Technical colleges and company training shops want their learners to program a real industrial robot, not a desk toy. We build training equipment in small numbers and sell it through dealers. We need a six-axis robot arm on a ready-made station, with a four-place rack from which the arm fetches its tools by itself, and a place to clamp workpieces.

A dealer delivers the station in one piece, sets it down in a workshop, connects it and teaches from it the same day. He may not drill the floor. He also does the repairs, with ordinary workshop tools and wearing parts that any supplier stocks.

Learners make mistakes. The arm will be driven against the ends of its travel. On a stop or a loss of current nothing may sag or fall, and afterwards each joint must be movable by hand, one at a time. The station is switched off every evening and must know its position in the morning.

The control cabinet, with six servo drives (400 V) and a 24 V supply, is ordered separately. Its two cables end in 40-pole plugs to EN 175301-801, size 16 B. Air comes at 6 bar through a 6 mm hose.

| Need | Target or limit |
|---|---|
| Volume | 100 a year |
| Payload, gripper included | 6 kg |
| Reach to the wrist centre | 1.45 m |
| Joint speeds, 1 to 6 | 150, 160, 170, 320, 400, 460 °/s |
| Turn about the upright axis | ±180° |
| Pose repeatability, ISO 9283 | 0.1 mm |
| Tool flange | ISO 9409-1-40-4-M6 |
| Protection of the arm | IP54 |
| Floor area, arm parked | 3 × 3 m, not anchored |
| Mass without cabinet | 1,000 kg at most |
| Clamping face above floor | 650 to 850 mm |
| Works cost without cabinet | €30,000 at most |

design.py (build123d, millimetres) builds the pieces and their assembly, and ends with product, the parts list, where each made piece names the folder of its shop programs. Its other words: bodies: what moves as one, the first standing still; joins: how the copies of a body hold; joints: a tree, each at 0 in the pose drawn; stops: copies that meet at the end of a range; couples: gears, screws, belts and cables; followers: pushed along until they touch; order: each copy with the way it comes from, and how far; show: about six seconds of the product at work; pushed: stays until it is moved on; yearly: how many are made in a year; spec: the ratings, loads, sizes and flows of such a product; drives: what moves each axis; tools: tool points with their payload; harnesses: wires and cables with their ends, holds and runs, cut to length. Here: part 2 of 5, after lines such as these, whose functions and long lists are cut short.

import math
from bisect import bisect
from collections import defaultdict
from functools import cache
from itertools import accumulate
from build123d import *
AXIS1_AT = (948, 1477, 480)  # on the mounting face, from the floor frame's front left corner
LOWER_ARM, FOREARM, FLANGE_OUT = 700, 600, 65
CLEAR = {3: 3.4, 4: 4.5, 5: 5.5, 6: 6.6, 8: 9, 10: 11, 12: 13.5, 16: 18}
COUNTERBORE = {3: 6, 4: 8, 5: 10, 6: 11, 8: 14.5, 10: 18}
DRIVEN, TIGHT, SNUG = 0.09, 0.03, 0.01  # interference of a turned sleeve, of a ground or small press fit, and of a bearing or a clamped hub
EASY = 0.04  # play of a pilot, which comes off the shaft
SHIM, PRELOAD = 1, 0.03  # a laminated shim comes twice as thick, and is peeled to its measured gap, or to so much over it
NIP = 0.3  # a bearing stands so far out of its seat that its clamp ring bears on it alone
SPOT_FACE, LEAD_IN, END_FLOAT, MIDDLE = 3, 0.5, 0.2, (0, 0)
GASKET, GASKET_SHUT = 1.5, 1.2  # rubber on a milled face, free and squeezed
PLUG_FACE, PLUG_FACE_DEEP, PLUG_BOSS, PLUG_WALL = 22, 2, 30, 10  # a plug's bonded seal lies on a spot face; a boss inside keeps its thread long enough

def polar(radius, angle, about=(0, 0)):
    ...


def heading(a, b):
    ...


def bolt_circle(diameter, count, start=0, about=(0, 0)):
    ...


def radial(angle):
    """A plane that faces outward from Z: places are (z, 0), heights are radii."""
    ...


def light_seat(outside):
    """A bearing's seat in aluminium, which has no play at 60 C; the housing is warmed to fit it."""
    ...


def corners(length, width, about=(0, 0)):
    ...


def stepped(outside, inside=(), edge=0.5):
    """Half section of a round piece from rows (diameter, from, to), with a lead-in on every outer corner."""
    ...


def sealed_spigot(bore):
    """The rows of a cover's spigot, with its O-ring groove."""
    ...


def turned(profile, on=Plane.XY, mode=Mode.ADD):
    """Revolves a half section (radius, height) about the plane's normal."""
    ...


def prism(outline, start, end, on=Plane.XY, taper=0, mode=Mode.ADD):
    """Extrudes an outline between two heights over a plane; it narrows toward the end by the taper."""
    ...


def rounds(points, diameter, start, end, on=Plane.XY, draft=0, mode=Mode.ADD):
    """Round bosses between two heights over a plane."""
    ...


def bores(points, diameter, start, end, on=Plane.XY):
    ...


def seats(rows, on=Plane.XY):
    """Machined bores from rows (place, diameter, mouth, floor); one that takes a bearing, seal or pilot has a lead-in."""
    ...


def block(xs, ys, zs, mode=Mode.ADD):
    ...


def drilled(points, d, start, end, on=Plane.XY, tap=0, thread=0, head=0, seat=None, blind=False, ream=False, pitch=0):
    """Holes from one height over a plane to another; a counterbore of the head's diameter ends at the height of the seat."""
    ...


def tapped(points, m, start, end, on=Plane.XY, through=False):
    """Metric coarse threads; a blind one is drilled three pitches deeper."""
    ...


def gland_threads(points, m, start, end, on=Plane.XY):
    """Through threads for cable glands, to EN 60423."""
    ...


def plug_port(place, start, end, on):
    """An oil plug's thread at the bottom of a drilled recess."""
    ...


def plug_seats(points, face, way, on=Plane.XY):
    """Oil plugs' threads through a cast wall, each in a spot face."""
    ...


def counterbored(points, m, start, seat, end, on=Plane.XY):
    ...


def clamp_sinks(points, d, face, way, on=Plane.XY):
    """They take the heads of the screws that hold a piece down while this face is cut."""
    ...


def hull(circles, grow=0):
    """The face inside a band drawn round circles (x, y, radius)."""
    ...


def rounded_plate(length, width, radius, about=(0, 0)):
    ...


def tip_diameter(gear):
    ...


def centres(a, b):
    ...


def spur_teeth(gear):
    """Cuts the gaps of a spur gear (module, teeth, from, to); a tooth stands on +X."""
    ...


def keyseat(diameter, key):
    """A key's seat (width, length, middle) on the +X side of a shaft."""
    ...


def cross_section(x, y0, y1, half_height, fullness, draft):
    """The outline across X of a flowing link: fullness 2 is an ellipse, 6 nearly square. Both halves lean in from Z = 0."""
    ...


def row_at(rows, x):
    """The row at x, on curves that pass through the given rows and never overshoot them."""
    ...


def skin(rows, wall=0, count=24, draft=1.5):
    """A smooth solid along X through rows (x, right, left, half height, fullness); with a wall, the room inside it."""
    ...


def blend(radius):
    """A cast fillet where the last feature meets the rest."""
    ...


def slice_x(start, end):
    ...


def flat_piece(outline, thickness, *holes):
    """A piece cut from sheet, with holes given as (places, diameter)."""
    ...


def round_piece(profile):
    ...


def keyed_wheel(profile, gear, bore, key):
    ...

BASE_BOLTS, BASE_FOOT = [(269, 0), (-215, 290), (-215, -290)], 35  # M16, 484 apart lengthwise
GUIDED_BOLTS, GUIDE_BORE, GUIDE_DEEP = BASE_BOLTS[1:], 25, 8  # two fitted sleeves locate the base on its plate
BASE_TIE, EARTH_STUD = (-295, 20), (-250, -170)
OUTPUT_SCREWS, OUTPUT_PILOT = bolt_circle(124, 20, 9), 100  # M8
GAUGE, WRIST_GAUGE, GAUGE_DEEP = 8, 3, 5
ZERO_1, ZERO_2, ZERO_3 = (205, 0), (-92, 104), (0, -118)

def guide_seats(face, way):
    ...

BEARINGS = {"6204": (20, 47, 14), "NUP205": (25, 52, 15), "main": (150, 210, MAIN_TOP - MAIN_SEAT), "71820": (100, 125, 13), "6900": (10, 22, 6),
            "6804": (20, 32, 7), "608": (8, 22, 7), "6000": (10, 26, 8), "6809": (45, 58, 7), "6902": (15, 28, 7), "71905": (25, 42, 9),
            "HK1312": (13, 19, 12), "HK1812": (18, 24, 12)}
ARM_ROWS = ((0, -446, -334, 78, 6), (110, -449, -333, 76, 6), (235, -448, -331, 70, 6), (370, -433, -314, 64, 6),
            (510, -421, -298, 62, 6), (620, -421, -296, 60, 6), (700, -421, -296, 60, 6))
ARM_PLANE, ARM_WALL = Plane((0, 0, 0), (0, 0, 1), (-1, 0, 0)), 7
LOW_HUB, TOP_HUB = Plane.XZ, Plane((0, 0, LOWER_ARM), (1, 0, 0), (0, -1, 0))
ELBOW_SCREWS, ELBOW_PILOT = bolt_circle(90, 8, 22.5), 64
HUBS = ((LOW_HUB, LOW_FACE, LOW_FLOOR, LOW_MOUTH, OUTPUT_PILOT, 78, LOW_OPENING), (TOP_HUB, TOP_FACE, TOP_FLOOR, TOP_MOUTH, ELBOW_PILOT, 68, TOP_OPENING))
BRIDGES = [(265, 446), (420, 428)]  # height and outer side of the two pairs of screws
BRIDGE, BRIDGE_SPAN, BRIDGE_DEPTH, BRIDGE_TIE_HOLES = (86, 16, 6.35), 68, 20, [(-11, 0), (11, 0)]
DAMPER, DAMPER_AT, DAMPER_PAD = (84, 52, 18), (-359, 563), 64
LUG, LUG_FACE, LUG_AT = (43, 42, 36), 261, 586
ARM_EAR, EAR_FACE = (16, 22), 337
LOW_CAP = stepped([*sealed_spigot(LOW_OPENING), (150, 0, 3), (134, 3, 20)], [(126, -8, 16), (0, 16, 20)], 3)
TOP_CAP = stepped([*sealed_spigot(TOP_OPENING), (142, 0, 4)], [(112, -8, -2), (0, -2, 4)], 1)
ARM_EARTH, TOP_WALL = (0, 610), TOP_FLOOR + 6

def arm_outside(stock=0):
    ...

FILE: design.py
def arm_room(stock=0):
    """The cable way from hub to hub."""
    with BuildPart() as room:
        add(ARM_PLANE * skin(ARM_ROWS, ARM_WALL))
        block((-100, 100), (-TOP_WALL, 0), (600, 800), Mode.SUBTRACT)
        for on, face, floor, mouth, pilot, radius, opening in HUBS:
            bore, lip = pilot / 2 - stock, opening / 2 - stock
            turned([(0, face - stock), (bore, face - stock), (bore, floor + 2), (radius - 3, floor + 2), (radius, floor + 5), (radius, mouth - 16),
                    (opening / 2, mouth - 11), (lip, mouth - 9), (lip, mouth + stock), (0, mouth + stock)], on)
        for height, side in BRIDGES:
            bores([(x * BRIDGE_SPAN / 2, height) for x in (-1, 1)], 18, side - BRIDGE_DEPTH, side + 5, Plane.XZ)
        bores([DAMPER_AT], 24, 44, 70, Plane.YZ)
    return room.part


def make_lower_arm():
    with BuildPart() as arm:
        add(arm_outside())
        add(arm_room(), mode=Mode.SUBTRACT)
        for (on, face, floor, mouth, _, _, opening), screws in zip(HUBS, (OUTPUT_SCREWS, ELBOW_SCREWS)):
            seats([(MIDDLE, opening, mouth, mouth - 9)], on)
            bores([MIDDLE], opening - 2, floor, floor + 3, on)
            drilled(screws, CLEAR[8], face, floor, on)
        for height, side in BRIDGES:
            counterbored([(x * BRIDGE_SPAN / 2, height) for x in (-1, 1)], 6, side + 2, side - 3, side - BRIDGE_DEPTH, Plane.XZ)
        tapped([DAMPER_AT], 8, DAMPER_PAD, 44, Plane.YZ, through=True)
        drilled([ZERO_2], GAUGE, EAR_FACE + ARM_EAR[0], EAR_FACE, LOW_HUB, ream=True)
        drilled([ZERO_3], GAUGE, LUG_FACE, LUG_FACE + 11, TOP_HUB, blind=True, ream=True)
        tapped([ARM_EARTH], 6, -ARM_ROWS[-1][2], TOP_WALL, Plane.XZ, through=True)
    return arm.part


def make_cable_bridge():
    with BuildPart() as bridge:
        prism(rounded_plate(*BRIDGE[:2], 4), 0, BRIDGE[2])
        bores(BRIDGE_TIE_HOLES, 8, 0, BRIDGE[2])
        tapped([(-BRIDGE_SPAN / 2, 0), (BRIDGE_SPAN / 2, 0)], 6, BRIDGE[2], 0, through=True)
    return bridge.part


def make_lower_hub_cap():
    return round_piece(LOW_CAP)


def make_upper_hub_cap():
    return round_piece(TOP_CAP)


# ---------------------------------------------------------------- elbow
# One skin gives rear cover, housing, gear plate and gear case. Rows: x, right, left, half height, fullness.
ELBOW_ROWS = ((-205, -118, 62, 52, 3.4), (-196, -136, 78, 69, 3.6), (-175, -151, 91, 83, 4), (-150, -158, 98, 90, 4.3), (-60, -166, 106, 100, 4.5),
              (50, -168, 108, 101, 4.5), (134, -167, 106, 97, 4.5), (205, -160, 97, 88, 4.3), (232, -153, 90, 82, 4), (245, -143, 81, 76, 3.6))
ALONG, SIDE = Plane.YZ, Plane.XZ  # places (y, z) at heights along the forearm; places (x, z) at heights to the right
ELBOW_REAR, ELBOW_FRONT, CASE_REAR, CASE_FRONT, ELBOW_WALL = -150, 122, 134, 245, 5
PACK_SCREWS, PACK_SEAT = [(-146, 66), (-146, -66), (-28, 86), (-28, -86), (95, 0)], 180
PLATE_SCREWS, PLATE_DOWELS = [(-85, 72), (-150, -20), (62, 61), (62, -61)], [(-156, 20), (95, 24)]  # the dowels run on into the housing
REAR_SCREWS, REAR_SEAT, REAR_BOSS = [(-90, 77), (-90, -77), (40, 75), (40, -75)], -160, -137
MOUNT_FACE, MOUNT_FLOOR, MOUNT_TOP = 172, 186, 255
ELBOW_PINION, CENTRE_GEAR = (1.25, 26, 188, 203), (1.25, 86, 190, 202)
MOTOR3_AT = polar(centres(ELBOW_PINION, CENTRE_GEAR), 165)
MOUNT_PLAN = [(0, 0, 95), (*MOTOR3_AT, 70)]
MOUNT_SCREWS = [polar(84, a) for a in (15, 45, 75, 105, 225, 255, 285, 315)]
MOUNT_DOWELS = [polar(84, 345), polar(84, 270)]
REDUCER_SCREWS, REDUCER_BODY = bolt_circle(166, 12), 150
REDUCER_SEATS = [(MIDDLE, REDUCER_BODY, MOUNT_TOP, 240), (MIDDLE, REDUCER_BODY - 4, 240, MOUNT_FLOOR)]
MOTOR3_SEATS = [(MIDDLE, 43, MOUNT_FACE, MOUNT_FLOOR), (MOTOR3_AT, 70, MOUNT_FACE, 176), (MOTOR3_AT, 40, 176, 206)]
MOUNT_PLUGS, MOUNT_PLUG_AT, MOUNT_CUP = (60, 240), 197, 189  # the gear room of axis 3 is filled by one and drained by the other
ELBOW_PIN_AT, ELBOW_PIN_SHANK, ELBOW_PIN_COLLAR, ELBOW_PIN_FOOT, ELBOW_BUFFER_SEAT = (118, 0), 20, 26, 212, LUG_FACE
SMALL_BUFFER = (18, 50, 32)  # its pin, outside and length: an ISO 10069-1 ring, stretched on, which meets the lug with its whole length
ELBOW_STOP_PIN = stepped([(ELBOW_PIN_SHANK + TIGHT, ELBOW_PIN_FOOT, MOUNT_TOP), (ELBOW_PIN_COLLAR, MOUNT_TOP, ELBOW_BUFFER_SEAT),
                          (SMALL_BUFFER[0], ELBOW_BUFFER_SEAT, ELBOW_BUFFER_SEAT + SMALL_BUFFER[2])], edge=1)
MOUNT_BOSS, MOUNT_EAR = [(*ELBOW_PIN_AT, 23), (84, 0, 32)], [(*ZERO_3, 11), (0, -88, 16)]
MOTOR3_SCREWS = bolt_circle(90, 4, 45, MOTOR3_AT)
ELBOW_TUBE = stepped([(49, MOUNT_FACE - 4, MOUNT_FACE), (43 + DRIVEN, MOUNT_FACE, MOUNT_FLOOR), (42, MOUNT_FLOOR, 300)], [(34.925, MOUNT_FACE - 4, 300)], 1)
VALVE_PAD, VALVE_PAD_X, BRACKET_HOLES = 112, 70, [(-25, 0), (25, 0)]
VALVE_PAD_SCREWS = [(VALVE_PAD_X + x, z) for x, z in BRACKET_HOLES]
AIR_OUTLET, ELBOW_TIE, REAR_TIE, ELBOW_EARTH, TIE_BOSS = (-105, 0), (14, -50), (-60, 8), (-95, -122), 76
ELBOW_GLAND, ELBOW_GLANDS = 12, bolt_circle(26, 2, 90, AIR_OUTLET)
AIR_HOSE, VALVE_CABLE = 6, 4.2  # they leave by these two glands


def scallop(screw):
    """The cast flute that leads a screw's head to its seat."""
    return hull([(*screw, 7), (*polar(22, heading((max(-100, min(screw[0], 20)), 0), screw), screw), 13)])


def scallops(screws, seat, end):
    for screw in screws:
        prism(scallop(screw), seat, end, ALONG, -1.5, Mode.SUBTRACT)


def outlet_pad(grow=0):
    return hull([(AIR_OUTLET[0], z, r) for z, r in ((-24, 14), (0, 19), (24, 14))], grow)


def elbow_outside(stock=0):
    with BuildPart() as housing:
        add(skin(ELBOW_ROWS))
        slice_x(ELBOW_REAR - stock, ELBOW_FRONT + stock)
        prism(hull(MOUNT_PLAN), 95, MOUNT_FACE + stock, SIDE)
        blend(8)
        prism(hull([(*p, 18) for p in VALVE_PAD_SCREWS] + [(VALVE_PAD_X, 0, 21)]), -95, -VALVE_PAD - stock, SIDE)
        blend(3)
        prism(outlet_pad(), -90, -VALVE_PAD - stock, SIDE)
        blend(3)
    return housing.part


def elbow_room(stock=0):
    """The motors' room, with screw bosses at both mouths."""
    with BuildPart() as room:
        add(skin(ELBOW_ROWS, ELBOW_WALL))
        slice_x(ELBOW_REAR - stock - 1, ELBOW_FRONT + stock + 1)
        prism(hull(MOUNT_PLAN, -1), 150, 200, SIDE, mode=Mode.SUBTRACT)
        prism(hull([(0, 0, 50), (*MOTOR3_AT, 58)]), 100, MOUNT_FACE + stock + 1, SIDE)
        bores(PACK_SCREWS, 19, ELBOW_FRONT - 24, ELBOW_FRONT + 10, ALONG)
        bores(PLATE_DOWELS, 17, ELBOW_FRONT - 16, ELBOW_FRONT + 10, ALONG)
        bores(REAR_SCREWS, 20, ELBOW_REAR - 10, REAR_BOSS, ALONG)
        bores(VALVE_PAD_SCREWS, 18, -98, -120, SIDE)
        bores([ELBOW_TIE, REAR_TIE], 20, TIE_BOSS, 110)
        bores([ELBOW_EARTH], 18, -TIE_BOSS, -110)
        prism(outlet_pad(-ELBOW_WALL), -80, ELBOW_WALL - VALVE_PAD, SIDE)
    return room.part


def make_elbow_housing():
    with BuildPart() as housing:
        add(elbow_outside())
        add(elbow_room(), mode=Mode.SUBTRACT)
        tapped(PACK_SCREWS, 6, ELBOW_FRONT, ELBOW_FRONT - 16, ALONG)
        drilled(PLATE_DOWELS, 6, ELBOW_FRONT, ELBOW_FRONT - 11, ALONG, blind=True, ream=True)
        tapped(REAR_SCREWS, 5, ELBOW_REAR, REAR_BOSS, ALONG, through=True)
        tapped(MOUNT_SCREWS, 6, MOUNT_FACE, MOUNT_FACE - 15, SIDE)
        drilled(MOUNT_DOWELS, 6, MOUNT_FACE, MOUNT_FACE - 10, SIDE, blind=True, ream=True)
        tapped(VALVE_PAD_SCREWS, 6, -VALVE_PAD, -98, SIDE, through=True)
        gland_threads(ELBOW_GLANDS, ELBOW_GLAND, -VALVE_PAD, ELBOW_WALL - VALVE_PAD, SIDE)
        tapped([ELBOW_TIE, REAR_TIE], 6, 101, TIE_BOSS, through=True)
        tapped([ELBOW_EARTH], 6, -96, -TIE_BOSS, through=True)
    return housing.part


def rear_cover_outside(stock=0):
    with BuildPart() as cover:
        add(skin(ELBOW_ROWS))
        slice_x(-300, ELBOW_REAR + stock)
        scallops(REAR_SCREWS, REAR_SEAT - stock, -210)
    return cover.part


def rear_cover_room(stock=0):
    with BuildPart() as room:
        add(skin(ELBOW_ROWS, ELBOW_WALL))
        slice_x(ELBOW_ROWS[0][0] + ELBOW_WALL, ELBOW_REAR + stock + 1)
        bores(REAR_SCREWS, 26, -210, -140, ALONG)
    return room.part


def make_rear_cover():
    with BuildPart() as cover:
        add(rear_cover_outside())
        add(rear_cover_room(), mode=Mode.SUBTRACT)
        drilled(REAR_SCREWS, CLEAR[5], ELBOW_REAR, REAR_SEAT - SPOT_FACE, ALONG)
    return cover.part


def make_rear_gasket():
    with BuildSketch() as rim:
        add(elbow_outline(ELBOW_REAR))
        add(elbow_outline(ELBOW_REAR, ELBOW_WALL + 1), mode=Mode.SUBTRACT)
        for y, z in REAR_SCREWS:
            add(hull([(y, z, 10), (y, 1.3 * z, 10)]))
        add(elbow_outline(ELBOW_REAR), mode=Mode.INTERSECT)
    return flat_piece(rim.sketch, GASKET, (REAR_SCREWS, CLEAR[5]))


def mount_outside(stock=0):
    with BuildPart() as mount:
        prism(hull(MOUNT_PLAN), MOUNT_FACE - stock, MOUNT_FLOOR, taper=1.5)
        prism(hull(MOUNT_EAR), MOUNT_FACE - stock, MOUNT_FLOOR, taper=1.5)
        prism(hull(MOUNT_BOSS), MOUNT_FACE - stock, MOUNT_TOP + stock, taper=1.5)
        rounds([MIDDLE], MOUNT_CUP, MOUNT_FLOOR - 1, MOUNT_TOP + stock, draft=1.2)
        with BuildPart() as lobe:
            rounds([polar(88, heading((0, 0), MOTOR3_AT))], 88, MOUNT_FLOOR - 1, MOUNT_TOP - 3, draft=3)
            fillet(lobe.edges().sort_by(Axis.Z)[-1], 12)
    return mount.part


def make_reducer_mount():
    with BuildPart() as mount:
        add(mount_outside())
        seats(REDUCER_SEATS + MOTOR3_SEATS)
        tapped(REDUCER_SCREWS, 6, MOUNT_TOP, MOUNT_TOP - 17)
        drilled(MOUNT_SCREWS, CLEAR[6], MOUNT_TOP, MOUNT_FACE, head=13, seat=MOUNT_FACE + 58)
        clamp_sinks(MOUNT_SCREWS[::2], 13, MOUNT_FACE, 1)
        tapped(MOTOR3_SCREWS, 5, MOUNT_FACE, MOUNT_FACE + 9.5)
        drilled(MOUNT_DOWELS, 6, MOUNT_FACE, MOUNT_FACE + 10, blind=True, ream=True)
        drilled([ZERO_3], GAUGE, MOUNT_FACE, MOUNT_FLOOR, ream=True)
        drilled([ELBOW_PIN_AT], ELBOW_PIN_SHANK, MOUNT_TOP, ELBOW_PIN_FOOT - 2, blind=True, ream=True)
        for angle in MOUNT_PLUGS:
            plug_port((MOUNT_PLUG_AT, 0), MOUNT_CUP / 2, REDUCER_BODY / 2 - 3, radial(angle))
    return mount.part


def make_elbow_stop_pin():
    return round_piece(ELBOW_STOP_PIN)


def make_elbow_cable_tube():
    return round_piece(ELBOW_TUBE)


# ---------------------------------------------------------------- axis 4, 51 : 1, and the drives of axes 5 and 6
# Heights count along the forearm from axis 3.
ROLL_MOTOR_PINION, ROLL_IDLER = (0.8, 17, 136, 149), (0.8, 103, 138, 148)
ROLL_PINION, ROLL_WHEEL = (1, 17, 151, 170), (1, 143, 153, 169)
ROLL_SHAFT_AT = (-centres(ROLL_PINION, ROLL_WHEEL), 0)
MOTOR4_AT = polar(centres(ROLL_MOTOR_PINION, ROLL_IDLER), -90, ROLL_SHAFT_AT)
TUBE_END, TUBE_SHOULDER, BELL_FLOOR, WRIST_FACE = 171, 231, 456, 498
ROLL_KEY = (4, 12, 143)
# The roll shaft goes in with both its bearings on. The front one passes beside the roll wheel, and moves behind it in a wider mouth to its seat
ROLL_BEARING, ROLL_ASIDE, ROLL_MOUTH = (176, 182), 4, 28
ROLL_SHAFT = stepped([(10 + SNUG, 128, CASE_REAR), (12 + TIGHT, CASE_REAR, 151), (tip_diameter(ROLL_PINION), 151, 170), (13, 170, ROLL_BEARING[0]), (10 + SNUG, *ROLL_BEARING)])
ROLL_IDLER_BLANK = stepped([(24, 136, 138), (tip_diameter(ROLL_IDLER), 138, 148), (24, 148, 151)], [(12, 136, 151)])
ROLL_WHEEL_BLANK = stepped([(tip_diameter(ROLL_WHEEL), 153, 169), (107, 169, TUBE_END - 1), (99.8, TUBE_END - 1, TUBE_END), (72 - EASY, TUBE_END, 175)], [(126, 153, 162), (28, 162, 166), (24, 166, 175)])
TUBE_SCREWS = bolt_circle(86, 8)
BELT_PITCH, BELT_CENTRES, SMALL_PULLEY, LARGE_PULLEY = 5, 60.4, 16, 36  # T5 belts, 255 long
BELT_ANGLES = (46, -46)
BRACKET_REAR, BRACKET_FRONT = 69, 77
BRACKET_POSTS, POST_SPIGOT = [(-22, 46), (-22, -46), (72, 0)], 10
BRACKET_POST = stepped([(POST_SPIGOT - EASY / 2, BRACKET_REAR + 1, BRACKET_FRONT), (14.287, BRACKET_FRONT, ELBOW_FRONT), (POST_SPIGOT + TIGHT, ELBOW_FRONT, CASE_REAR - 0.5)])
SMALL_MOTOR_SCREWS, NUT_PLATE = bolt_circle(70, 4, 45), (59, 59, 4.76)
MOTOR_KEY, OUTER_PULLEY_KEY, INNER_PULLEY_KEY = (3, 32, 29), (4, 12, 111), (2, 16, 87.5)
WRIST_PINION, WRIST_WHEEL = (0.8, 22, 468, 480), (0.8, 93, 0, 10)
INNER_PINION, INNER_KEY = (0.8, 22, 482, 494), (2, 10, 489)
SECONDARY = centres(WRIST_PINION, WRIST_WHEEL)
# The front bearing locates the outer shaft. The rear one slides in the gear plate against a wave spring, which takes up 1 mm either way.
SPRING_SEAT, WAVE_SPRING = 126, (27.5, 31.6, 0.4, 2)  # inside, outside, strip, fitted height
REAR_BEARING = SPRING_SEAT + WAVE_SPRING[3]
REAR_SHOULDER = REAR_BEARING + BEARINGS["6804"][2]
OUTER_SHAFT = stepped([(20 + SNUG, 99, REAR_SHOULDER), (21.95, REAR_SHOULDER, 169), (22.225, 170, 439), (21.95, 440, 449), (20 + SNUG, 449, BELL_FLOOR), (15.2, BELL_FLOOR, 468),
                       (tip_diameter(WRIST_PINION), 468, 480)], [(14, 99, 103), (11.112, 103, 480)], 0.3)
INNER_SHAFT = stepped([(8 + SNUG / 2, 70, 105), (9.525, 105, 482), (8 + SNUG / 2, 482, 505)], edge=0.3)
INNER_PINION_BLANK = stepped([(tip_diameter(INNER_PINION), 482, 494), (12.5, 494, WRIST_FACE)], [(8 - SNUG, 482, WRIST_FACE)], 0.3)
FOREARM_OUTSIDE = [(75, 247), (75, 262), (72, 310), (68, 375), (67, 398), (69, 410), (77, 422), (87, 433), (91, 442), (92, 452), (92, WRIST_FACE)]
SLEEVE_BORE, SLEEVE_END = 101, FOREARM_OUTSIDE[0][1]
FOREARM_JOURNAL = [(49, TUBE_END), (50 + SNUG / 2, TUBE_END + 1), (50 + SNUG / 2, TUBE_SHOULDER), *(((SLEEVE_BORE + DRIVEN) / 2, z) for z in (TUBE_SHOULDER + 2, SLEEVE_END))]
FOREARM_SLEEVE = stepped([(107.5, TUBE_SHOULDER, TUBE_SHOULDER + 0.5), (110, TUBE_SHOULDER + 3, SLEEVE_END)], [(SLEEVE_BORE, TUBE_SHOULDER, SLEEVE_END)], 0.3)  # the seal's hard track
FOREARM_INSIDE = [(34, 178), (34, 192), (41, 200), (41, 252), (62, 260), (68, 269), (61, 395), (62, 412), (74, 430), (70, 441), (11.5, 441)]
WRIST_SCREWS, WRIST_DOWELS = corners(60, 142), bolt_circle(152, 2, 90)
BELL_PLUG, BELL_PLUG_AT, CASE_PLUGS = radial(135), (484, 0), [((200, -125), 80.5), ((200, -103), 86)]
FRONT_PLUG = (-118, 0)
ZERO_4 = 185, 256  # on top of the gear case, where it is nearly level, and of the forearm
KEEPER, KEEPER_SCREWS = (50, 29), bolt_circle(41, 4, 45)
STRAP_AT, STRAP_EYE = 470, (FOREARM_OUTSIDE[-1][0] + 5.3, 0)
WHEEL_ROOM, CASE_CORE = 149, 118
CASE_REAR_SEATS = [(MIDDLE, WHEEL_ROOM, TUBE_END - SPOT_FACE, TUBE_END), (MIDDLE, light_seat(125), TUBE_END, 184),
                   (polar(ROLL_ASIDE / 2, 180, ROLL_SHAFT_AT), ROLL_MOUTH, TUBE_END - SPOT_FACE, ROLL_BEARING[0]),
                   (ROLL_SHAFT_AT, light_seat(22), *ROLL_BEARING), (ROLL_SHAFT_AT, 18, ROLL_BEARING[1], ROLL_BEARING[1] + 1)]
CASE_FRONT_SEATS = [(MIDDLE, 130, CASE_FRONT, TUBE_SHOULDER + 1), (MIDDLE, light_seat(125), TUBE_SHOULDER + 1, 218)]
PLATE_SEATS = [(MIDDLE, 32 + SNUG, CASE_REAR, SPRING_SEAT), (MIDDLE, 28, SPRING_SEAT, ELBOW_FRONT),
               (ROLL_SHAFT_AT, light_seat(22), CASE_REAR, 128 - END_FLOAT), (ROLL_SHAFT_AT, 18, 128 - END_FLOAT, 127), (MOTOR4_AT, 50, CASE_REAR, ELBOW_FRONT)]
BRACKET_SEATS = [(MIDDLE, light_seat(22), BRACKET_FRONT, BRACKET_REAR + 1), (MIDDLE, 18, BRACKET_REAR + 1, BRACKET_REAR)]
FOREARM_SEATS = [(MIDDLE, 72, TUBE_END, FOREARM_INSIDE[0][1]), (MIDDLE, KEEPER[0] + 2, BELL_FLOOR + 2, BELL_FLOOR), (MIDDLE, light_seat(32), BELL_FLOOR, 449),
                 (MIDDLE, 28, 449, FOREARM_INSIDE[-1][1] - 1)]
BELL_ROOM = [(-SECONDARY, 0, 40.5), (SECONDARY, 0, 40.5), (0, 0, 60)]


def gear_case_outside(stock=0):
    with BuildPart() as case:
        add(skin(ELBOW_ROWS))
        slice_x(CASE_REAR - stock, 300)
        scallops(PACK_SCREWS, PACK_SEAT + stock, 250)
    return case.part


def gear_case_room(stock=0):
    with BuildPart() as room:
        add(skin(ELBOW_ROWS, ELBOW_WALL + 1))
        slice_x(149, CASE_FRONT - 7)
        prism(hull([(0, 0, 72), (*ROLL_SHAFT_AT, 21), (120, 110, 10), (120, -110, 10), (-28, 110, 10), (-28, -110, 10)]), TUBE_END - SPOT_FACE, 250, ALONG, mode=Mode.SUBTRACT)
        bores(PACK_SCREWS, 26, 140, 250, ALONG)
        bores(PLATE_SCREWS + PLATE_DOWELS, 14, 140, 153, ALONG)
        bores([FRONT_PLUG], PLUG_BOSS, CASE_FRONT - PLUG_WALL, CASE_FRONT, ALONG)
        rounds([MIDDLE], WHEEL_ROOM + 2, CASE_REAR - stock - 1, TUBE_END - SPOT_FACE, ALONG)
        prism(hull([(*ROLL_SHAFT_AT, 48), (*MOTOR4_AT, 14)]), CASE_REAR - stock - 1, 152, ALONG)
        rounds([MIDDLE], CASE_CORE, 160, CASE_FRONT + stock, ALONG)
    return room.part

def make_gear_case():
    with BuildPart() as case:
        add(gear_case_outside())
        add(gear_case_room(), mode=Mode.SUBTRACT)
        seats(CASE_REAR_SEATS + CASE_FRONT_SEATS, ALONG)
        drilled(PACK_SCREWS, CLEAR[6], CASE_REAR, PACK_SEAT + SPOT_FACE, ALONG)
        clamp_sinks(PACK_SCREWS, 13, CASE_REAR, 1, ALONG)
        tapped(PLATE_SCREWS, 5, CASE_REAR, CASE_REAR + 11, ALONG)
        drilled(PLATE_DOWELS, 6, CASE_REAR, CASE_REAR + 10, ALONG, blind=True, ream=True)
        plug_seats([FRONT_PLUG], CASE_FRONT, -1, ALONG)
        for place, top in CASE_PLUGS:
            tapped([place], 8, top + 3, top - 10, through=True)
        roof = round(row_at(ELBOW_ROWS, ZERO_4[0])[3])
        drilled([(ZERO_4[0], 0)], WRIST_GAUGE, roof + 1, roof - GAUGE_DEEP, blind=True, ream=True)
    return case.part


def elbow_outline(x, inset=0):
    _, right, left, high, fullness = row_at(ELBOW_ROWS, x)
    return Face(ALONG.to_local_coords(cross_section(0, right + inset, left - inset, high - inset, fullness, 1.5)))


def gear_plate_outline():
    return elbow_outline((ELBOW_FRONT + CASE_REAR) / 2)


def make_gear_plate():
    with BuildPart() as plate:
        prism(gear_plate_outline(), ELBOW_FRONT, CASE_REAR)
        seats(PLATE_SEATS)
        tapped(bolt_circle(70, 4, 45, MOTOR4_AT), 4, CASE_REAR, ELBOW_FRONT, through=True)
        drilled(BRACKET_POSTS, POST_SPIGOT, CASE_REAR, ELBOW_FRONT, ream=True)
        drilled(PACK_SCREWS, CLEAR[6], CASE_REAR, ELBOW_FRONT)
        drilled(PLATE_SCREWS, CLEAR[5], CASE_REAR, ELBOW_FRONT)
        drilled(PLATE_DOWELS, 6, CASE_REAR, ELBOW_FRONT, ream=True)
    return plate.part


def bracket_slots():
    """Each motor slides 1.5 either way, on its pilot and four screws, to tighten its belt."""
    for angle in BELT_ANGLES:
        motor = polar(BELT_CENTRES, angle)
        for at, width in [(motor, 50.4), *((p, CLEAR[4]) for p in bolt_circle(70, 4, angle + 45, motor))]:
            yield hull([(*polar(slide, angle, at), width / 2) for slide in (-1.5, 1.5)])


def bracket_outline():
    screws = [p for angle in BELT_ANGLES for p in bolt_circle(70, 4, angle + 45, polar(BELT_CENTRES, angle))]
    return hull([(*p, 7) for p in screws] + [(*p, POST_SPIGOT) for p in BRACKET_POSTS])


def make_motor_bracket():
    with BuildPart() as bracket:
        prism(bracket_outline(), BRACKET_REAR, BRACKET_FRONT)
        for slot in bracket_slots():
            prism(slot, BRACKET_REAR, BRACKET_FRONT, mode=Mode.SUBTRACT)
        seats(BRACKET_SEATS)
        drilled(BRACKET_POSTS, POST_SPIGOT, BRACKET_FRONT, BRACKET_REAR, ream=True)
    return bracket.part


def make_bracket_post():
    with BuildPart() as post:
        turned(BRACKET_POST)
        tapped([MIDDLE], 5, BRACKET_REAR + 1, BRACKET_REAR + 12)
    return post.part


def make_nut_plate():
    with BuildPart() as plate:
        add(flat_piece(rounded_plate(*NUT_PLATE[:2], 5), NUT_PLATE[2], ([MIDDLE], 48)))
        tapped(SMALL_MOTOR_SCREWS, 4, NUT_PLATE[2], 0, through=True)
    return plate.part


def make_roll_shaft():
    with BuildPart() as shaft:
        turned(ROLL_SHAFT)
        keyseat(12, ROLL_KEY)
        spur_teeth(ROLL_PINION)
    return shaft.part


def make_roll_idler():
    return keyed_wheel(ROLL_IDLER_BLANK, ROLL_IDLER, 12, ROLL_KEY)


def make_roll_wheel():
    with BuildPart() as wheel:
        turned(ROLL_WHEEL_BLANK)
        drilled(TUBE_SCREWS, CLEAR[5], TUBE_END, 162)
        spur_teeth(ROLL_WHEEL)
    return wheel.part


def forearm_outside(journal=FOREARM_JOURNAL, stock=0):
    with BuildPart() as tube:
        with BuildSketch(Plane.XZ):
            with BuildLine():
                Spline(*FOREARM_OUTSIDE[1:-1], tangents=((0, 1), (0, 1)))
                Polyline(FOREARM_OUTSIDE[-2], (FOREARM_OUTSIDE[-1][0], WRIST_FACE + stock), (0, WRIST_FACE + stock), (0, journal[0][1]), *journal, *FOREARM_OUTSIDE[:2])
            make_face()
        revolve(axis=Axis.Z)
    return tube.part


def forearm_room(stock=0):
    with BuildPart() as room:
        turned([(0, TUBE_END - stock - 1), (34, TUBE_END - stock - 1), *FOREARM_INSIDE[1:], (FOREARM_INSIDE[-1][0], WRIST_FACE), (0, WRIST_FACE)])
        prism(hull(BELL_ROOM), FOREARM_SEATS[1][2], WRIST_FACE + stock + 1)
    return room.part


def make_forearm_tube():
    with BuildPart() as tube:
        add(forearm_outside())
        add(forearm_room(), mode=Mode.SUBTRACT)
        seats(FOREARM_SEATS)
        tapped(TUBE_SCREWS, 5, TUBE_END, TUBE_END + 13)
        tapped(WRIST_SCREWS, 8, WRIST_FACE, WRIST_FACE - 20)
        drilled(WRIST_DOWELS, 6, WRIST_FACE, WRIST_FACE - 11, blind=True, ream=True)
        tapped(KEEPER_SCREWS, 4, BELL_FLOOR, BELL_FLOOR - 10)
        plug_port(BELL_PLUG_AT, FOREARM_OUTSIDE[-1][0], BELL_ROOM[-1][2], BELL_PLUG)
        drilled([(ZERO_4[1], 0)], WRIST_GAUGE, FOREARM_OUTSIDE[0][0], FOREARM_OUTSIDE[0][0] - GAUGE_DEEP, radial(90), blind=True, ream=True)
    return tube.part


def make_forearm_sleeve():
    return round_piece(FOREARM_SLEEVE)


def make_bearing_keeper():
    return flat_piece(Face(Wire.make_circle(KEEPER[0] / 2)), RETAINER_SHEET, ([MIDDLE], KEEPER[1]), (KEEPER_SCREWS, CLEAR[4]))


def make_outer_shaft():
    with BuildPart() as shaft:
        turned(OUTER_SHAFT)
        keyseat(20, OUTER_PULLEY_KEY)
        spur_teeth(WRIST_PINION)
    return shaft.part


def make_inner_shaft():
    with BuildPart() as shaft:
        turned(INNER_SHAFT)
        keyseat(8, INNER_KEY)
        keyseat(8, INNER_PULLEY_KEY)
    return shaft.part


def make_inner_pinion():
    return keyed_wheel(INNER_PINION_BLANK, INNER_PINION, 8, INNER_KEY)


# ---------------------------------------------------------------- wrist, about its centre
FORK_REAR, FORK_GAP, FORK_THROAT, FORK_SIDE, FORK_RADIUS = WRIST_FACE - FOREARM, 33.5, -60, 93, 55
FORK_ROWS = ((FORK_REAR - 4, -92, 92, 92, 2), (-92, -92, 92, 90, 2), (-74, -90, 90, 76, 2.4), (-52, -88, 88, 62, 3.4), (-25, -86, 86, 55, 5), (0, -84, 84, 52, 6))
BEVEL_MODULE, BEVEL_PINION, BEVEL_CROWN, BEVEL_FACE = 1, 16, 80, 9
MITRE_MODULE, MITRE_TEETH, MITRE_FACE, MITRE_BORE, MITRE_FRONT, MITRE_BACK = 2, 18, 8, 15, 13, 26
PIVOT_SEAT, CROWN_ROOM, CROWN_HUB, CROWN_BACK = 39, 84, 50, 62
# Each bevel pinion runs in a needle bearing close behind its teeth, and in a ball bearing at the fork's rear face.
FORK_SHAFTS, PINION_NEEDLES, PINION_BALLS = [(-SECONDARY, 0), (SECONDARY, 0)], -56, FORK_REAR + BEARINGS["6000"][2]
PINION_WAY = [(20, FORK_REAR, PINION_NEEDLES - 0.3), (19 - TIGHT, PINION_NEEDLES, -44), (18.5, -44, -30.7)]
FORK_SEATS = [*((p, light_seat(26), FORK_REAR, PINION_BALLS) for p in FORK_SHAFTS), (MIDDLE, light_seat(22), FORK_REAR, -95), (MIDDLE, 18, -95, -93)]
TILT_SIDE, TILT_NOSE, TILT_FLOOR, TILT_SHOULDER, TILT_BORE, TILT_ROOM = 32, 43, -20, 23, 29, 41
TILT_BLANK = stepped([(2 * FORK_RADIUS, -TILT_SIDE, TILT_SIDE)], [(20, -TILT_SIDE, TILT_FLOOR), (TILT_BORE, TILT_FLOOR, TILT_SIDE)])
MITRE_SEAT, MITRE_ROOM, MITRE_DROP = MITRE_BACK + SHIM, (39.2, 0), 16.6
FLANGE_SEAT = MITRE_SEAT + 2 * BEARINGS["71905"][2]
NOSE_SEATS = [(MIDDLE, light_seat(42), TILT_NOSE, MITRE_SEAT)]
CROSS_NEEDLES, CROSS_BALLS, TRUNNION_END, CROSS_END = 28.5, 60, 67, 82
WRIST_KEY, MITRE_KEY, CROWN_KEY = (3, 10, 7.5), (5, 10, 20.5), (5, 10, 75.5)
WRIST_WHEEL_BLANK = stepped([(tip_diameter(WRIST_WHEEL), 0, 10), (15, 10, 15)], [(10 - SNUG, 0, 15)])
WRIST_SPACER = stepped([(14, 0, 14)], [(10.1, 0, 14)], 0.3)
RETAINER_SCREWS, RETAINER_SHEET = [(0, -20), (0, 20)], 1.52
COVER_SCREWS, PIVOT_SCREWS, PIVOT_DOWELS, RING_SCREWS = bolt_circle(95, 6, 30), bolt_circle(32, 6), bolt_circle(32, 2, 90), bolt_circle(56, 4, 45)
WRIST_COVER = stepped([*sealed_spigot(CROWN_ROOM), (108, 0, 8)], [(72, -8, 1), (0, 1, 8)], 0.3)
# A cone leads each trunnion into its seal. Each is centred by a pilot, and drawn onto the tilt housing's side by six screws.
COLLAR, TRUNNION_SCREWS, TRUNNION_KEEPER = SECONDARY + SHIM, bolt_circle(36, 6, 30), (48, 25)
DRIVE_TRUNNION = stepped([(20 - EASY, TILT_SIDE - 3, TILT_SIDE), (42, TILT_SIDE, 32.5), (45 + SNUG, 35.7, COLLAR), (50, COLLAR, CROWN_HUB), (12 - EASY, CROWN_HUB, 58)], edge=0.3)
HOLLOW_TRUNNION = stepped([(TILT_BORE - SNUG, CROSS_NEEDLES, TILT_SIDE), (42.5, TILT_SIDE, 32.5), (45 + SNUG, 35.7, COLLAR), (50, COLLAR, TRUNNION_END)],
                          [(24 - 2 * SNUG, CROSS_NEEDLES, 40.5), (21, 40.5, 44), (25, 44, CROSS_BALLS), (28 - SNUG, CROSS_BALLS, TRUNNION_END)], 0.3)
CROSS_SHAFT = stepped([(MITRE_BORE + 2 * SNUG, MITRE_FRONT + 0.3, MITRE_SEAT), (18, MITRE_SEAT, CROSS_BALLS), (MITRE_BORE + SNUG, CROSS_BALLS, CROSS_END - 0.3)], edge=0.3)
# ISO 9409-1-40-4-M6: pilot 50, recess 25, four M6 and a dowel hole of 6 on a circle of 40
FLANGE_SCREWS, FLANGE_DOWEL = bolt_circle(40, 4, 45), [(20, 0)]
FLANGE_SHAFT = stepped([(MITRE_BORE + 2 * SNUG, MITRE_FRONT + 0.3, MITRE_SEAT + 0.3), (25 + SNUG, MITRE_SEAT + 0.3, FLANGE_SEAT), (30, FLANGE_SEAT, 54), (50, 54, FLANGE_OUT)],
                       [(0, MITRE_FRONT + 0.3, 59), (25, 59, FLANGE_OUT)])
FLANGE_RING = stepped([(64, TILT_NOSE + NIP, 53)], [(42 + EASY, TILT_NOSE + NIP, FLANGE_SEAT), (37, FLANGE_SEAT, 47), (42, 47, 53)], 0.3)
ZERO_5, ZERO_6 = (40, 25), (49, 59.5)  # in the fork and the tilt housing; in the flange's ring and the flange


def fork_outside(stock=0):
    with BuildPart() as fork:
        add(skin(FORK_ROWS, count=12))
        slice_x(FORK_REAR - stock, 100)
        side, edge = FORK_SIDE + stock, FORK_RADIUS
        turned([(0, -side), (edge, -side), (edge, side), (0, side)], SIDE)
    return fork.part


def fork_gap():
    return rounded_plate(130, 2 * FORK_GAP, 4, (FORK_THROAT + 65, 0))


def cheek_seats(side):
    return [(MIDDLE, d, side * mouth, side * floor) for d, mouth, floor in ((CROWN_ROOM, FORK_SIDE, SECONDARY), (light_seat(58), SECONDARY, PIVOT_SEAT), (52, PIVOT_SEAT, FORK_GAP))]


def make_wrist_fork():
    with BuildPart() as fork:
        add(fork_outside())
        prism(fork_gap(), -100, 100, mode=Mode.SUBTRACT)
        for side in (-1, 1):
            seats(cheek_seats(side), SIDE)
            tapped(COVER_SCREWS, 4, side * FORK_SIDE, side * (FORK_SIDE - 10), SIDE)
        seats(FORK_SEATS, ALONG)
        way = [(d / 2, x) for d, *ends in PINION_WAY for x in ends]
        for place in FORK_SHAFTS:
            turned([(0, FORK_REAR), *way, (0, way[-1][1])], ALONG.shift_origin((0, *place)), Mode.SUBTRACT)
        drilled(WRIST_DOWELS, 6, FORK_REAR, FORK_REAR + 11, ALONG, blind=True, ream=True)
        drilled([(0, -ZERO_5[0])], WRIST_GAUGE, FORK_RADIUS, FORK_RADIUS - GAUGE_DEEP, blind=True, ream=True)
        tapped([(y + u, v) for y, _ in FORK_SHAFTS for u, v in RETAINER_SCREWS], 4, FORK_REAR, FORK_REAR + 10, ALONG)
        counterbored(WRIST_SCREWS, 8, -50, FORK_REAR + 14, FORK_REAR, ALONG)
    return fork.part


def make_tilt_housing():
    """Z is axis 5, toward the hollow trunnion; X is axis 6."""
    with BuildPart() as housing:
        turned(TILT_BLANK)
        bores([MIDDLE], TILT_ROOM, TILT_FLOOR, TILT_SHOULDER)
        slice_x(-FORK_RADIUS - 1, TILT_NOSE)
        seats(NOSE_SEATS, ALONG)
        bores([MIDDLE], MITRE_ROOM[0], MITRE_SEAT, MITRE_ROOM[1], ALONG)
        tapped(PIVOT_SCREWS, 4, -TILT_SIDE, TILT_FLOOR, through=True)
        tapped(TRUNNION_SCREWS, 4, TILT_SIDE, TILT_SHOULDER, through=True)
        drilled(PIVOT_DOWELS, 5, -TILT_SIDE, TILT_FLOOR, ream=True)
        tapped(RING_SCREWS, 3, TILT_NOSE, TILT_NOSE - 10.5, ALONG)
        drilled([(-ZERO_5[1], 0)], WRIST_GAUGE, FORK_RADIUS, FORK_RADIUS - GAUGE_DEEP, radial(-90), blind=True, ream=True)
    return housing.part


def make_wrist_wheel():
    return keyed_wheel(WRIST_WHEEL_BLANK, WRIST_WHEEL, 10, WRIST_KEY)


def make_wrist_spacer():
    return round_piece(WRIST_SPACER)


def make_bearing_retainer():
    return flat_piece(hull([(0, 0, 16), *((*p, 6.5) for p in RETAINER_SCREWS)]), RETAINER_SHEET, ([MIDDLE], 21), (RETAINER_SCREWS, CLEAR[4]))


def make_drive_trunnion():
    with BuildPart() as trunnion:
        turned(DRIVE_TRUNNION)
        drilled(PIVOT_SCREWS, CLEAR[4], CROWN_HUB, TILT_SIDE)
        drilled(PIVOT_DOWELS, 5, CROWN_HUB, TILT_SIDE, ream=True)
    return trunnion.part


def make_hollow_trunnion():
    with BuildPart() as trunnion:
        turned(HOLLOW_TRUNNION)
        drilled(TRUNNION_SCREWS, CLEAR[4], TRUNNION_END, TILT_SIDE)
    return trunnion.part


def make_trunnion_keeper():
    return flat_piece(Face(Wire.make_circle(TRUNNION_KEEPER[0] / 2)), RETAINER_SHEET, ([MIDDLE], TRUNNION_KEEPER[1]), (TRUNNION_SCREWS, CLEAR[4]))


def make_cross_shaft():
    with BuildPart() as shaft:
        turned(CROSS_SHAFT)
        keyseat(MITRE_BORE, MITRE_KEY)
        keyseat(MITRE_BORE, CROWN_KEY)
        tapped([MIDDLE], 5, MITRE_FRONT + 0.3, MITRE_FRONT + 12)
        tapped([MIDDLE], 5, CROSS_END - 0.3, CROSS_END - 12)
    return shaft.part


def make_flange_shaft():
    with BuildPart() as shaft:
        turned(FLANGE_SHAFT)
        keyseat(MITRE_BORE, MITRE_KEY)
        tapped([MIDDLE], 5, MITRE_FRONT + 0.3, MITRE_FRONT + 12)
        drilled([(ZERO_6[1], 0)], WRIST_GAUGE, 25, 25 - GAUGE_DEEP, radial(90), blind=True, ream=True)
        tapped(FLANGE_SCREWS, 6, FLANGE_OUT, 54, through=True)
        drilled(FLANGE_DOWEL, 6, FLANGE_OUT, 54, ream=True)
    return shaft.part


def make_flange_ring():
    with BuildPart() as ring:
        turned(FLANGE_RING)
        counterbored(RING_SCREWS, 3, 53, 49.8, TILT_NOSE)
        drilled([(ZERO_6[0], 0)], WRIST_GAUGE, 32, 32 - GAUGE_DEEP, radial(90), blind=True, ream=True)
    return ring.part


def make_wrist_cover():
    with BuildPart() as cover:
        turned(WRIST_COVER)
        counterbored(COVER_SCREWS, 4, 8, 3.8, 0)
        tapped([(-24, 0)], 8, 8, 1, through=True)  # oil plug
    return cover.part


# ---------------------------------------------------------------- tool head and valve; heights count from the flange's face
ADAPTER_FOOT, ADAPTER_NECK, ADAPTER_LENGTH = 14, 56, 66
TOOL_ADAPTER = stepped([(25 - EASY, -4, 0), (54, 0, ADAPTER_FOOT), (24, ADAPTER_FOOT, ADAPTER_NECK), (63, ADAPTER_NECK, ADAPTER_LENGTH)])
GRIPPER, GRIPPER_SCREWS = (106, 64, 50), [(0, -25), (0, 25)]
JAW_IN, JAW_OUT, JAW_STROKE = 80, 98, 25
FINGER, FINGER_SEAT = (57.15, 38.1, 16), 3  # the jaw's middle lies so far outside the finger's
FINGER_SCREWS = [(FINGER_SEAT, y) for y in (-11, 11)]
FINGER_DOWEL, FINGER_DOWELS = (3, 10), corners(10, 31, (FINGER_SEAT, 0))[::3]
# The right finger alone locates a tool: a round and a diamond pin, whose tapered noses catch 1 mm of error, enter two hard bushes in its block.
# The left finger presses it home, and its two pins stand free in wider holes as a catch
GRIP_PINS, GRIP_PIN, GRIP_SHANK, PIN_FROM_TIP, GRIP_DEPTH = (-13, 13), (6, 7), (4, 6), 6, 14  # DIN 6321
GRIP_BUSH, CATCH_HOLE = (10, 10), 7  # DIN 179
VALVE_SHEET, VALVE_BEND, VALVE_BRACKET_WIDTH = 3.04, 3, 80
VALVE_LEG, VALVE_SHELF, VALVE_REACH = -14, 40, 120  # from the two screws: down, up to the shelf's top, and out
VALVE_SCREWS, VALVE_TIE = [(-15, 96), (15, 96)], (30, 55)
VALVE_TIE_HOLES, TIE_HOLE = bolt_circle(13, 2, 90, VALVE_TIE), 6


def make_tool_adapter():
    with BuildPart() as adapter:
        turned(TOOL_ADAPTER)
        drilled(FLANGE_SCREWS, CLEAR[6], 0, ADAPTER_FOOT)
        drilled(FLANGE_SCREWS, COUNTERBORE[6], ADAPTER_LENGTH, ADAPTER_NECK)  # the way in for the screws and their driver
        drilled(FLANGE_DOWEL, 6, 0, ADAPTER_FOOT, ream=True)
        tapped(GRIPPER_SCREWS, 6, ADAPTER_LENGTH, ADAPTER_NECK, through=True)
    return adapter.part


def make_finger():
    with BuildPart() as finger:
        prism(Face.make_rect(*FINGER[:2]), 0, FINGER[2])
        counterbored(FINGER_SCREWS, 5, FINGER[2], 10, 0)
        drilled(FINGER_DOWELS, FINGER_DOWEL[0], 0, FINGER_DOWEL[1] / 2 + 1, blind=True, ream=True)
        drilled([(y, FINGER[2] - PIN_FROM_TIP) for y in GRIP_PINS], GRIP_SHANK[0], -FINGER[0] / 2, GRIP_SHANK[1] + 1 - FINGER[0] / 2, ALONG, blind=True, ream=True)
    return finger.part


def make_valve_bracket():
    t, r = VALVE_SHEET, VALVE_BEND
    with BuildPart() as bracket:
        with BuildSketch(Plane.YZ) as side:
            Polygon((0, VALVE_LEG), (t, VALVE_LEG), (t, VALVE_SHELF - t), (VALVE_REACH, VALVE_SHELF - t), (VALVE_REACH, VALVE_SHELF), (0, VALVE_SHELF), align=None)
            fillet(side.vertices().sort_by_distance((t, VALVE_SHELF - t, 0))[0], r)
            fillet(side.vertices().sort_by_distance((0, VALVE_SHELF, 0))[0], r + t)
        extrude(amount=VALVE_BRACKET_WIDTH / 2, both=True)
        bores(BRACKET_HOLES, CLEAR[6], 0, -t, SIDE)
        bores(VALVE_TIE_HOLES, TIE_HOLE, VALVE_SHELF, VALVE_SHELF - t)
        bores(VALVE_SCREWS, CLEAR[4], VALVE_SHELF, VALVE_SHELF - t)
    return bracket.part


# ---------------------------------------------------------------- floor frame, table and pedestal; tubes are drawn along X
TUBE_WIDE, TUBE_HIGH, TUBE_WALL, TUBE_CORNER = 101.6, 76.2, 3, 6
FRAME_LONG, FRAME_DEEP, FRAME_TOP, FRAME_SEAM = 2400, 2590, 204, 1670
CROSS_MEMBERS, LONG_MEMBERS = (1190, 1785), (510, 1347)
BAY = CROSS_MEMBERS[0] - 1.5 * TUBE_WIDE  # between the front rail and the first cross member
BRACE_FROM, BRACE_ANGLE, BRACE_WIDE = 1610, 31, 50.8
FOOT, PAD, FOOT_CORNER, FOOT_PAD, FOOT_PLATE = 280, 288, 5, 12, 15.88
FEET = [(x, y) for y in (158, 1280, 2432) for x in (156, 1205, 2244)]
FEET[1] = (1205, 120)
STUB_ROWS = (TUBE_WIDE / 2 + 12, CROSS_MEMBERS[0], FRAME_DEEP - TUBE_WIDE / 2 - 12)
GUSSET, GUSSET_SHEET, GUSSET_IN = [(0, 0), (95, 0), (95, 18), (15, 64), (0, 64)], 6.35, 215
PROP_GUSSET = [(0, 0), (150, 0), (150, 8), (8, 95), (0, 95)]
TABLE_LEFT, TABLE_RIGHT, TABLE_DEEP, TABLE_TOP, TABLE_SHEET = 405, 1532, 980, 444, 9.53
TABLE_LEG_ROWS = (TUBE_HIGH / 2, 678)
PEDESTAL_LEFT, PEDESTAL_RIGHT, ROBOT_SHEET = 436, 1376, 24  # the plate as faced, after the pedestal is welded
PEDESTAL_DEEP = CROSS_MEMBERS[1] - CROSS_MEMBERS[0] + TUBE_WIDE
PEDESTAL_RAIL_UNDER = AXIS1_AT[2] - ROBOT_SHEET - TUBE_HIGH
PEDESTAL_SIDES = PEDESTAL_LEFT + TUBE_WIDE / 2, PEDESTAL_RIGHT - TUBE_WIDE / 2
# Each guided bolt, and the tap before it, runs on into a hole in the rail below. The two rails are alike, so each has both holes
RAIL_HOLE = 22
RAIL_HOLES = [(way * (AXIS1_AT[0] + x - side), way * (AXIS1_AT[1] + y - member))
              for (x, y), side, member, way in zip(GUIDED_BOLTS[::-1], PEDESTAL_SIDES, CROSS_MEMBERS, (1, -1))]
FRAME_TIE, PLATE_CLAMPS = (EARTH_STUD[0] - 70, EARTH_STUD[1] - 8), corners(540, 300, (-90, 0))
STAND_X, STAND, STAND_FRONT, STAND_TOP = 1870, (290, 750, 12.7), 650, 372
SIDE_HOUSING, SIDE_FRONT, SIDE_CORNER, SIDE_SHEET, SIDE_PLATE = (196, 340, 98), 770, 80, 3.04, 6.35  # wide, high, deep
SIDE_SCREW = Plane((SIDE_CORNER - SIDE_HOUSING[0] / 2, SIDE_HOUSING[1] - SIDE_CORNER, 20), (0, 0, 1), (*polar(1, 115), 0))  # it shuts the vent that welding needs
CRADLE_X, CRADLE_Z, CRADLE_LONG, RISERS, RISER_HIGH = 1836, 606, 700, (900, 1560), 88
FIXTURE, FIXTURE_AT = (200, 1000, 19.05), (1850, 1370)
CLAMPS = [(-62, -290, 0), (52, -330, 0), (-62, 440, 180), (52, 460, 180)]  # on the fixture plate, with their headings
TOGGLE_SCREWS = [(0, -13), (0, 13)]
# name: wide, high, length along the middle, mitre at the start and at the end
TUBES = {"Long end rail": (TUBE_WIDE, TUBE_HIGH, FRAME_SEAM - TUBE_WIDE / 2, 45, 0),
         "Short end rail": (TUBE_WIDE, TUBE_HIGH, FRAME_LONG - FRAME_SEAM - TUBE_WIDE / 2, 0, -45),
         "Side rail": (TUBE_WIDE, TUBE_HIGH, FRAME_DEEP - TUBE_WIDE, 45, -45),
         "Cross member": (TUBE_WIDE, TUBE_HIGH, FRAME_LONG - 2 * TUBE_WIDE, 0, 0),
         "Long member": (TUBE_WIDE, TUBE_HIGH, BAY, 0, 0),
         "Brace": (BRACE_WIDE, TUBE_HIGH, BAY / math.cos(math.radians(BRACE_ANGLE)), -BRACE_ANGLE, -BRACE_ANGLE),
         "Foot stub": (TUBE_HIGH, TUBE_WIDE, FRAME_TOP - TUBE_HIGH - FOOT_PAD - FOOT_PLATE, 0, 0),
         "Table leg": (TUBE_HIGH, TUBE_WIDE, TABLE_TOP - TABLE_SHEET - FRAME_TOP, 0, 0),
         "Table apron": (TUBE_HIGH, 31.75, LONG_MEMBERS[1] - LONG_MEMBERS[0] - TUBE_WIDE, 0, 0),
         "Pedestal leg": (TUBE_HIGH, TUBE_WIDE, PEDESTAL_RAIL_UNDER - FRAME_TOP, 0, 0),
         "Pedestal rail": (TUBE_WIDE, TUBE_HIGH, PEDESTAL_RIGHT - PEDESTAL_LEFT - TUBE_WIDE, 45, -45),
         "Pedestal side rail": (TUBE_WIDE, TUBE_HIGH, PEDESTAL_DEEP - TUBE_WIDE, 45, -45),
         "Stand leg": (TUBE_HIGH, TUBE_WIDE, STAND_TOP - STAND[2] - FRAME_TOP, 0, 0),
         "Cradle prop": (TUBE_HIGH, TUBE_HIGH, CRADLE_Z - TUBE_WIDE / 2 - STAND_TOP, 0, 0),  # it carries the beam straight down to the stand's legs
         "Cradle beam": (TUBE_WIDE, TUBE_WIDE, CRADLE_LONG, 0, 0)}


def make_tube(name):
    wide, high, length, *mitres = TUBES[name]
    start, end = (wide * math.tan(math.radians(m)) for m in mitres)
    with BuildPart() as tube:
        with BuildSketch(Plane.YZ.offset(-wide)):
            RectangleRounded(wide, high, TUBE_CORNER)
            RectangleRounded(wide - 2 * TUBE_WALL, high - 2 * TUBE_WALL, TUBE_CORNER - TUBE_WALL, mode=Mode.SUBTRACT)
        extrude(amount=length + 2 * wide)
        with BuildSketch():
            Polygon((-start, -wide), (length - end, -wide), (length + end, wide), (start, wide), align=None)
        extrude(amount=high, both=True, mode=Mode.INTERSECT)
        if name == "Pedestal rail":
            drilled(RAIL_HOLES, RAIL_HOLE, high / 2, high / 2 - TUBE_WALL)
    return tube.part


def make_foot_plate():
    return flat_piece(rounded_plate(FOOT, FOOT, FOOT_CORNER), FOOT_PLATE)


def make_foot_pad():
    return flat_piece(rounded_plate(PAD, PAD, FOOT_CORNER), FOOT_PAD)


def make_gusset():
    return flat_piece(Face(Wire.make_polygon(GUSSET)), GUSSET_SHEET)


def make_prop_gusset():
    return flat_piece(Face(Wire.make_polygon(PROP_GUSSET)), GUSSET_SHEET)


def make_table_top():
    outline = rounded_plate(TABLE_RIGHT - TABLE_LEFT, TABLE_DEEP, 5, ((TABLE_LEFT + TABLE_RIGHT) / 2, TABLE_DEEP / 2))
    return flat_piece(outline, TABLE_SHEET, ([(x, y) for x in RACK_RAILS for y in RAIL_SCREWS], 10))


def make_robot_plate():
    middle = ((PEDESTAL_LEFT + PEDESTAL_RIGHT) / 2 - AXIS1_AT[0], sum(CROSS_MEMBERS) / 2 - AXIS1_AT[1])
    with BuildPart() as plate:
        prism(rounded_plate(PEDESTAL_RIGHT - PEDESTAL_LEFT, PEDESTAL_DEEP, 5, middle), 0, ROBOT_SHEET)
        tapped(BASE_BOLTS, 16, ROBOT_SHEET, 0, through=True)
        seats(guide_seats(ROBOT_SHEET, -1))
        clamp_sinks(PLATE_CLAMPS, 22, ROBOT_SHEET, -1)
        drilled(PLATE_CLAMPS, CLEAR[6], ROBOT_SHEET, 0)
        tapped([EARTH_STUD, FRAME_TIE], 6, 0, 12)
    return plate.part


def make_stand_plate():
    return flat_piece(rounded_plate(*STAND[:2], 10), STAND[2])


def arch(inset=0):
    wide, high, _ = SIDE_HOUSING
    with BuildSketch() as face:
        Rectangle(wide - 2 * inset, high - inset, align=(Align.CENTER, Align.MIN))
        fillet(face.vertices().group_by(Axis.Y)[-1], SIDE_CORNER - inset)
    return face.sketch


def make_side_housing_face():
    return flat_piece(arch(), SIDE_PLATE)


def make_side_housing_shell():
    with BuildPart() as shell:
        prism(arch(), 0, SIDE_HOUSING[2])
        prism(arch(SIDE_SHEET), 0, SIDE_HOUSING[2], mode=Mode.SUBTRACT)
        tapped([MIDDLE], 6, SIDE_CORNER, SIDE_CORNER - SIDE_SHEET - 0.5, SIDE_SCREW, through=True)
    return shell.part


RISER, RISER_SCREWS = (101.6, 25.4), [(-30, 0), (30, 0)]


def make_riser():
    with BuildPart() as riser:
        prism(Face.make_rect(*RISER), 0, RISER_HIGH)
        tapped(RISER_SCREWS, 8, RISER_HIGH, RISER_HIGH - 14)
    return riser.part


def fixture_screws():
    return [(CRADLE_X - FIXTURE_AT[0] + x, y - FIXTURE_AT[1]) for y in RISERS for x, _ in RISER_SCREWS]


def make_fixture_plate():
    with BuildPart() as plate:
        prism(rounded_plate(*FIXTURE[:2], 10), 0, FIXTURE[2])
        drilled(fixture_screws(), CLEAR[8], FIXTURE[2], 0)
        tapped([(x + u, y + v) for x, y, _ in CLAMPS for u, v in TOGGLE_SCREWS], 5, FIXTURE[2], 0, through=True)
    return plate.part

# ---------------------------------------------------------------- tool rack
RACK_RAILS, RAIL_FRONT, RAIL_SCREWS, RACK_Y, RACK_TOP = (448, 1500), 15, (200, 850), 516, 878
SLOT_MOUTH, SLOT_LIP, SLOT_WIDE, SLOT_DEEP = 8.2, 4.5, 16, 12.5  # profile slot 8
PROFILES = {"Rack rail": (60, 30, 960), "Rack beam": (120, 40, RACK_RAILS[1] - RACK_RAILS[0] + 60), "Rack post": (120, 60, RACK_TOP - 40 - TABLE_TOP - 30)}
NESTS, NEST, NEST_SCREWS, NEST_PINS = (585, 812, 1039, 1266), (101.6, 110, 12.7), [(0, -30), (0, 30)], [(-35, 42), (35, 42)]
TOOL_SHEET, TOOL_SPINDLE = 6.35, (58, -101)
TOOL_PLAN = [(-42, 47, 8), (42, 47, 8), (-42, -47, 8), (*TOOL_SPINDLE, 24)]
TOOL_BLOCK, BLOCK_SCREWS = (95.25, 63.5, 48), [(-25, -8), (25, -8)]
BLOCK_HOLES = [(BLOCK_SCREWS[0][1] + y, TOOL_BLOCK[2] - GRIP_DEPTH + PIN_FROM_TIP) for y in GRIP_PINS]
# The two short tools push parts into the fixture
PUSHER = stepped([(9, -44, -34), (14, -34, 0), (20 + 2 * TIGHT, 0, TOOL_SHEET), (26, TOOL_SHEET, 20), (14, 20, 40)])
PEN_ROD, PEN_SHANK = 9.525, 8
PEN_HOLDER = stepped([(18.5, -84, 0), (20 + 2 * TIGHT, 0, TOOL_SHEET), (24, TOOL_SHEET, 66)], [(PEN_SHANK, -84, -68), (0, -68, 50), (10, 50, 66)])
PEN_TIP = [(0, -190), (0.6, -190), (PEN_ROD / 2, -168), (PEN_ROD / 2, -84), *(((PEN_SHANK + TIGHT) / 2, z) for z in (-84, -70)), (3.5, -69), (0, -69)]
PEN_COLLAR = stepped([(15, -150, -128)], [(PEN_ROD - 2 * TIGHT, -150, -128)], 1)
PEN_KNOB = stepped([(10 + TIGHT, 52, 66), (14, 66, 110)], edge=1)


def profile_section(name):
    """The outline and the voids of a slotted profile."""
    wide, high, _ = PROFILES[name]
    outline = []
    for k, (side, out) in enumerate(((wide, high), (high, wide)) * 2):
        edge = [(1.5 - side / 2, 0)]
        for middle in (-30, 30) if side > 60 else (0,):
            half = [(SLOT_MOUTH / 2, 0), (SLOT_MOUTH / 2, SLOT_LIP), (SLOT_WIDE / 2, SLOT_LIP), (SLOT_WIDE / 2, SLOT_DEEP - 3), (SLOT_WIDE / 2 - 3, SLOT_DEEP)]
            edge += [(middle - u, v) for u, v in half] + [(middle + u, v) for u, v in half[::-1]]
        outline += [tuple(Vector(u, v - out / 2).rotate(Axis.Z, 90 * k))[:2] for u, v in [*edge, (side / 2 - 1.5, 0)]]
    voids = [(0, 0, 38, high - 6)] if wide > 60 else [(x, 0, 5, high - 6) for x in (-12.5, 12.5)]
    voids += [(*p, 16, high / 2 - 13.5) for p in corners(wide - 22, high / 2 + 8)] if high > 30 else []
    return outline, [[(x + i * w / 2, y + j * h / 2) for i, j in ((-1, -1), (1, -1), (1, 1), (-1, 1))] for x, y, w, h in voids]


def make_profile(name):
    outline, voids = profile_section(name)
    with BuildPart() as profile:
        with BuildSketch(Plane.YZ):
            Polygon(*outline, align=None)
            for void in voids:
                Polygon(*void, align=None, mode=Mode.SUBTRACT)
        extrude(amount=PROFILES[name][2])
    return profile.part


def make_tool_nest():
    with BuildPart() as nest:
        prism(Face.make_rect(*NEST[:2]), 0, NEST[2])
        counterbored(NEST_SCREWS, 8, NEST[2], 6, 0)
        drilled(NEST_PINS, 8, NEST[2], 0, ream=True)
    return nest.part


def make_tool_plate():
    with BuildPart() as plate:
        prism(hull(TOOL_PLAN), 0, TOOL_SHEET)
        drilled(NEST_PINS, CLEAR[8], TOOL_SHEET, 0)  # it floats on its nest while the gripper's pins enter
        drilled([TOOL_SPINDLE], 20, TOOL_SHEET, 0, ream=True)
        tapped(BLOCK_SCREWS, 5, TOOL_SHEET, 0, through=True)
    return plate.part
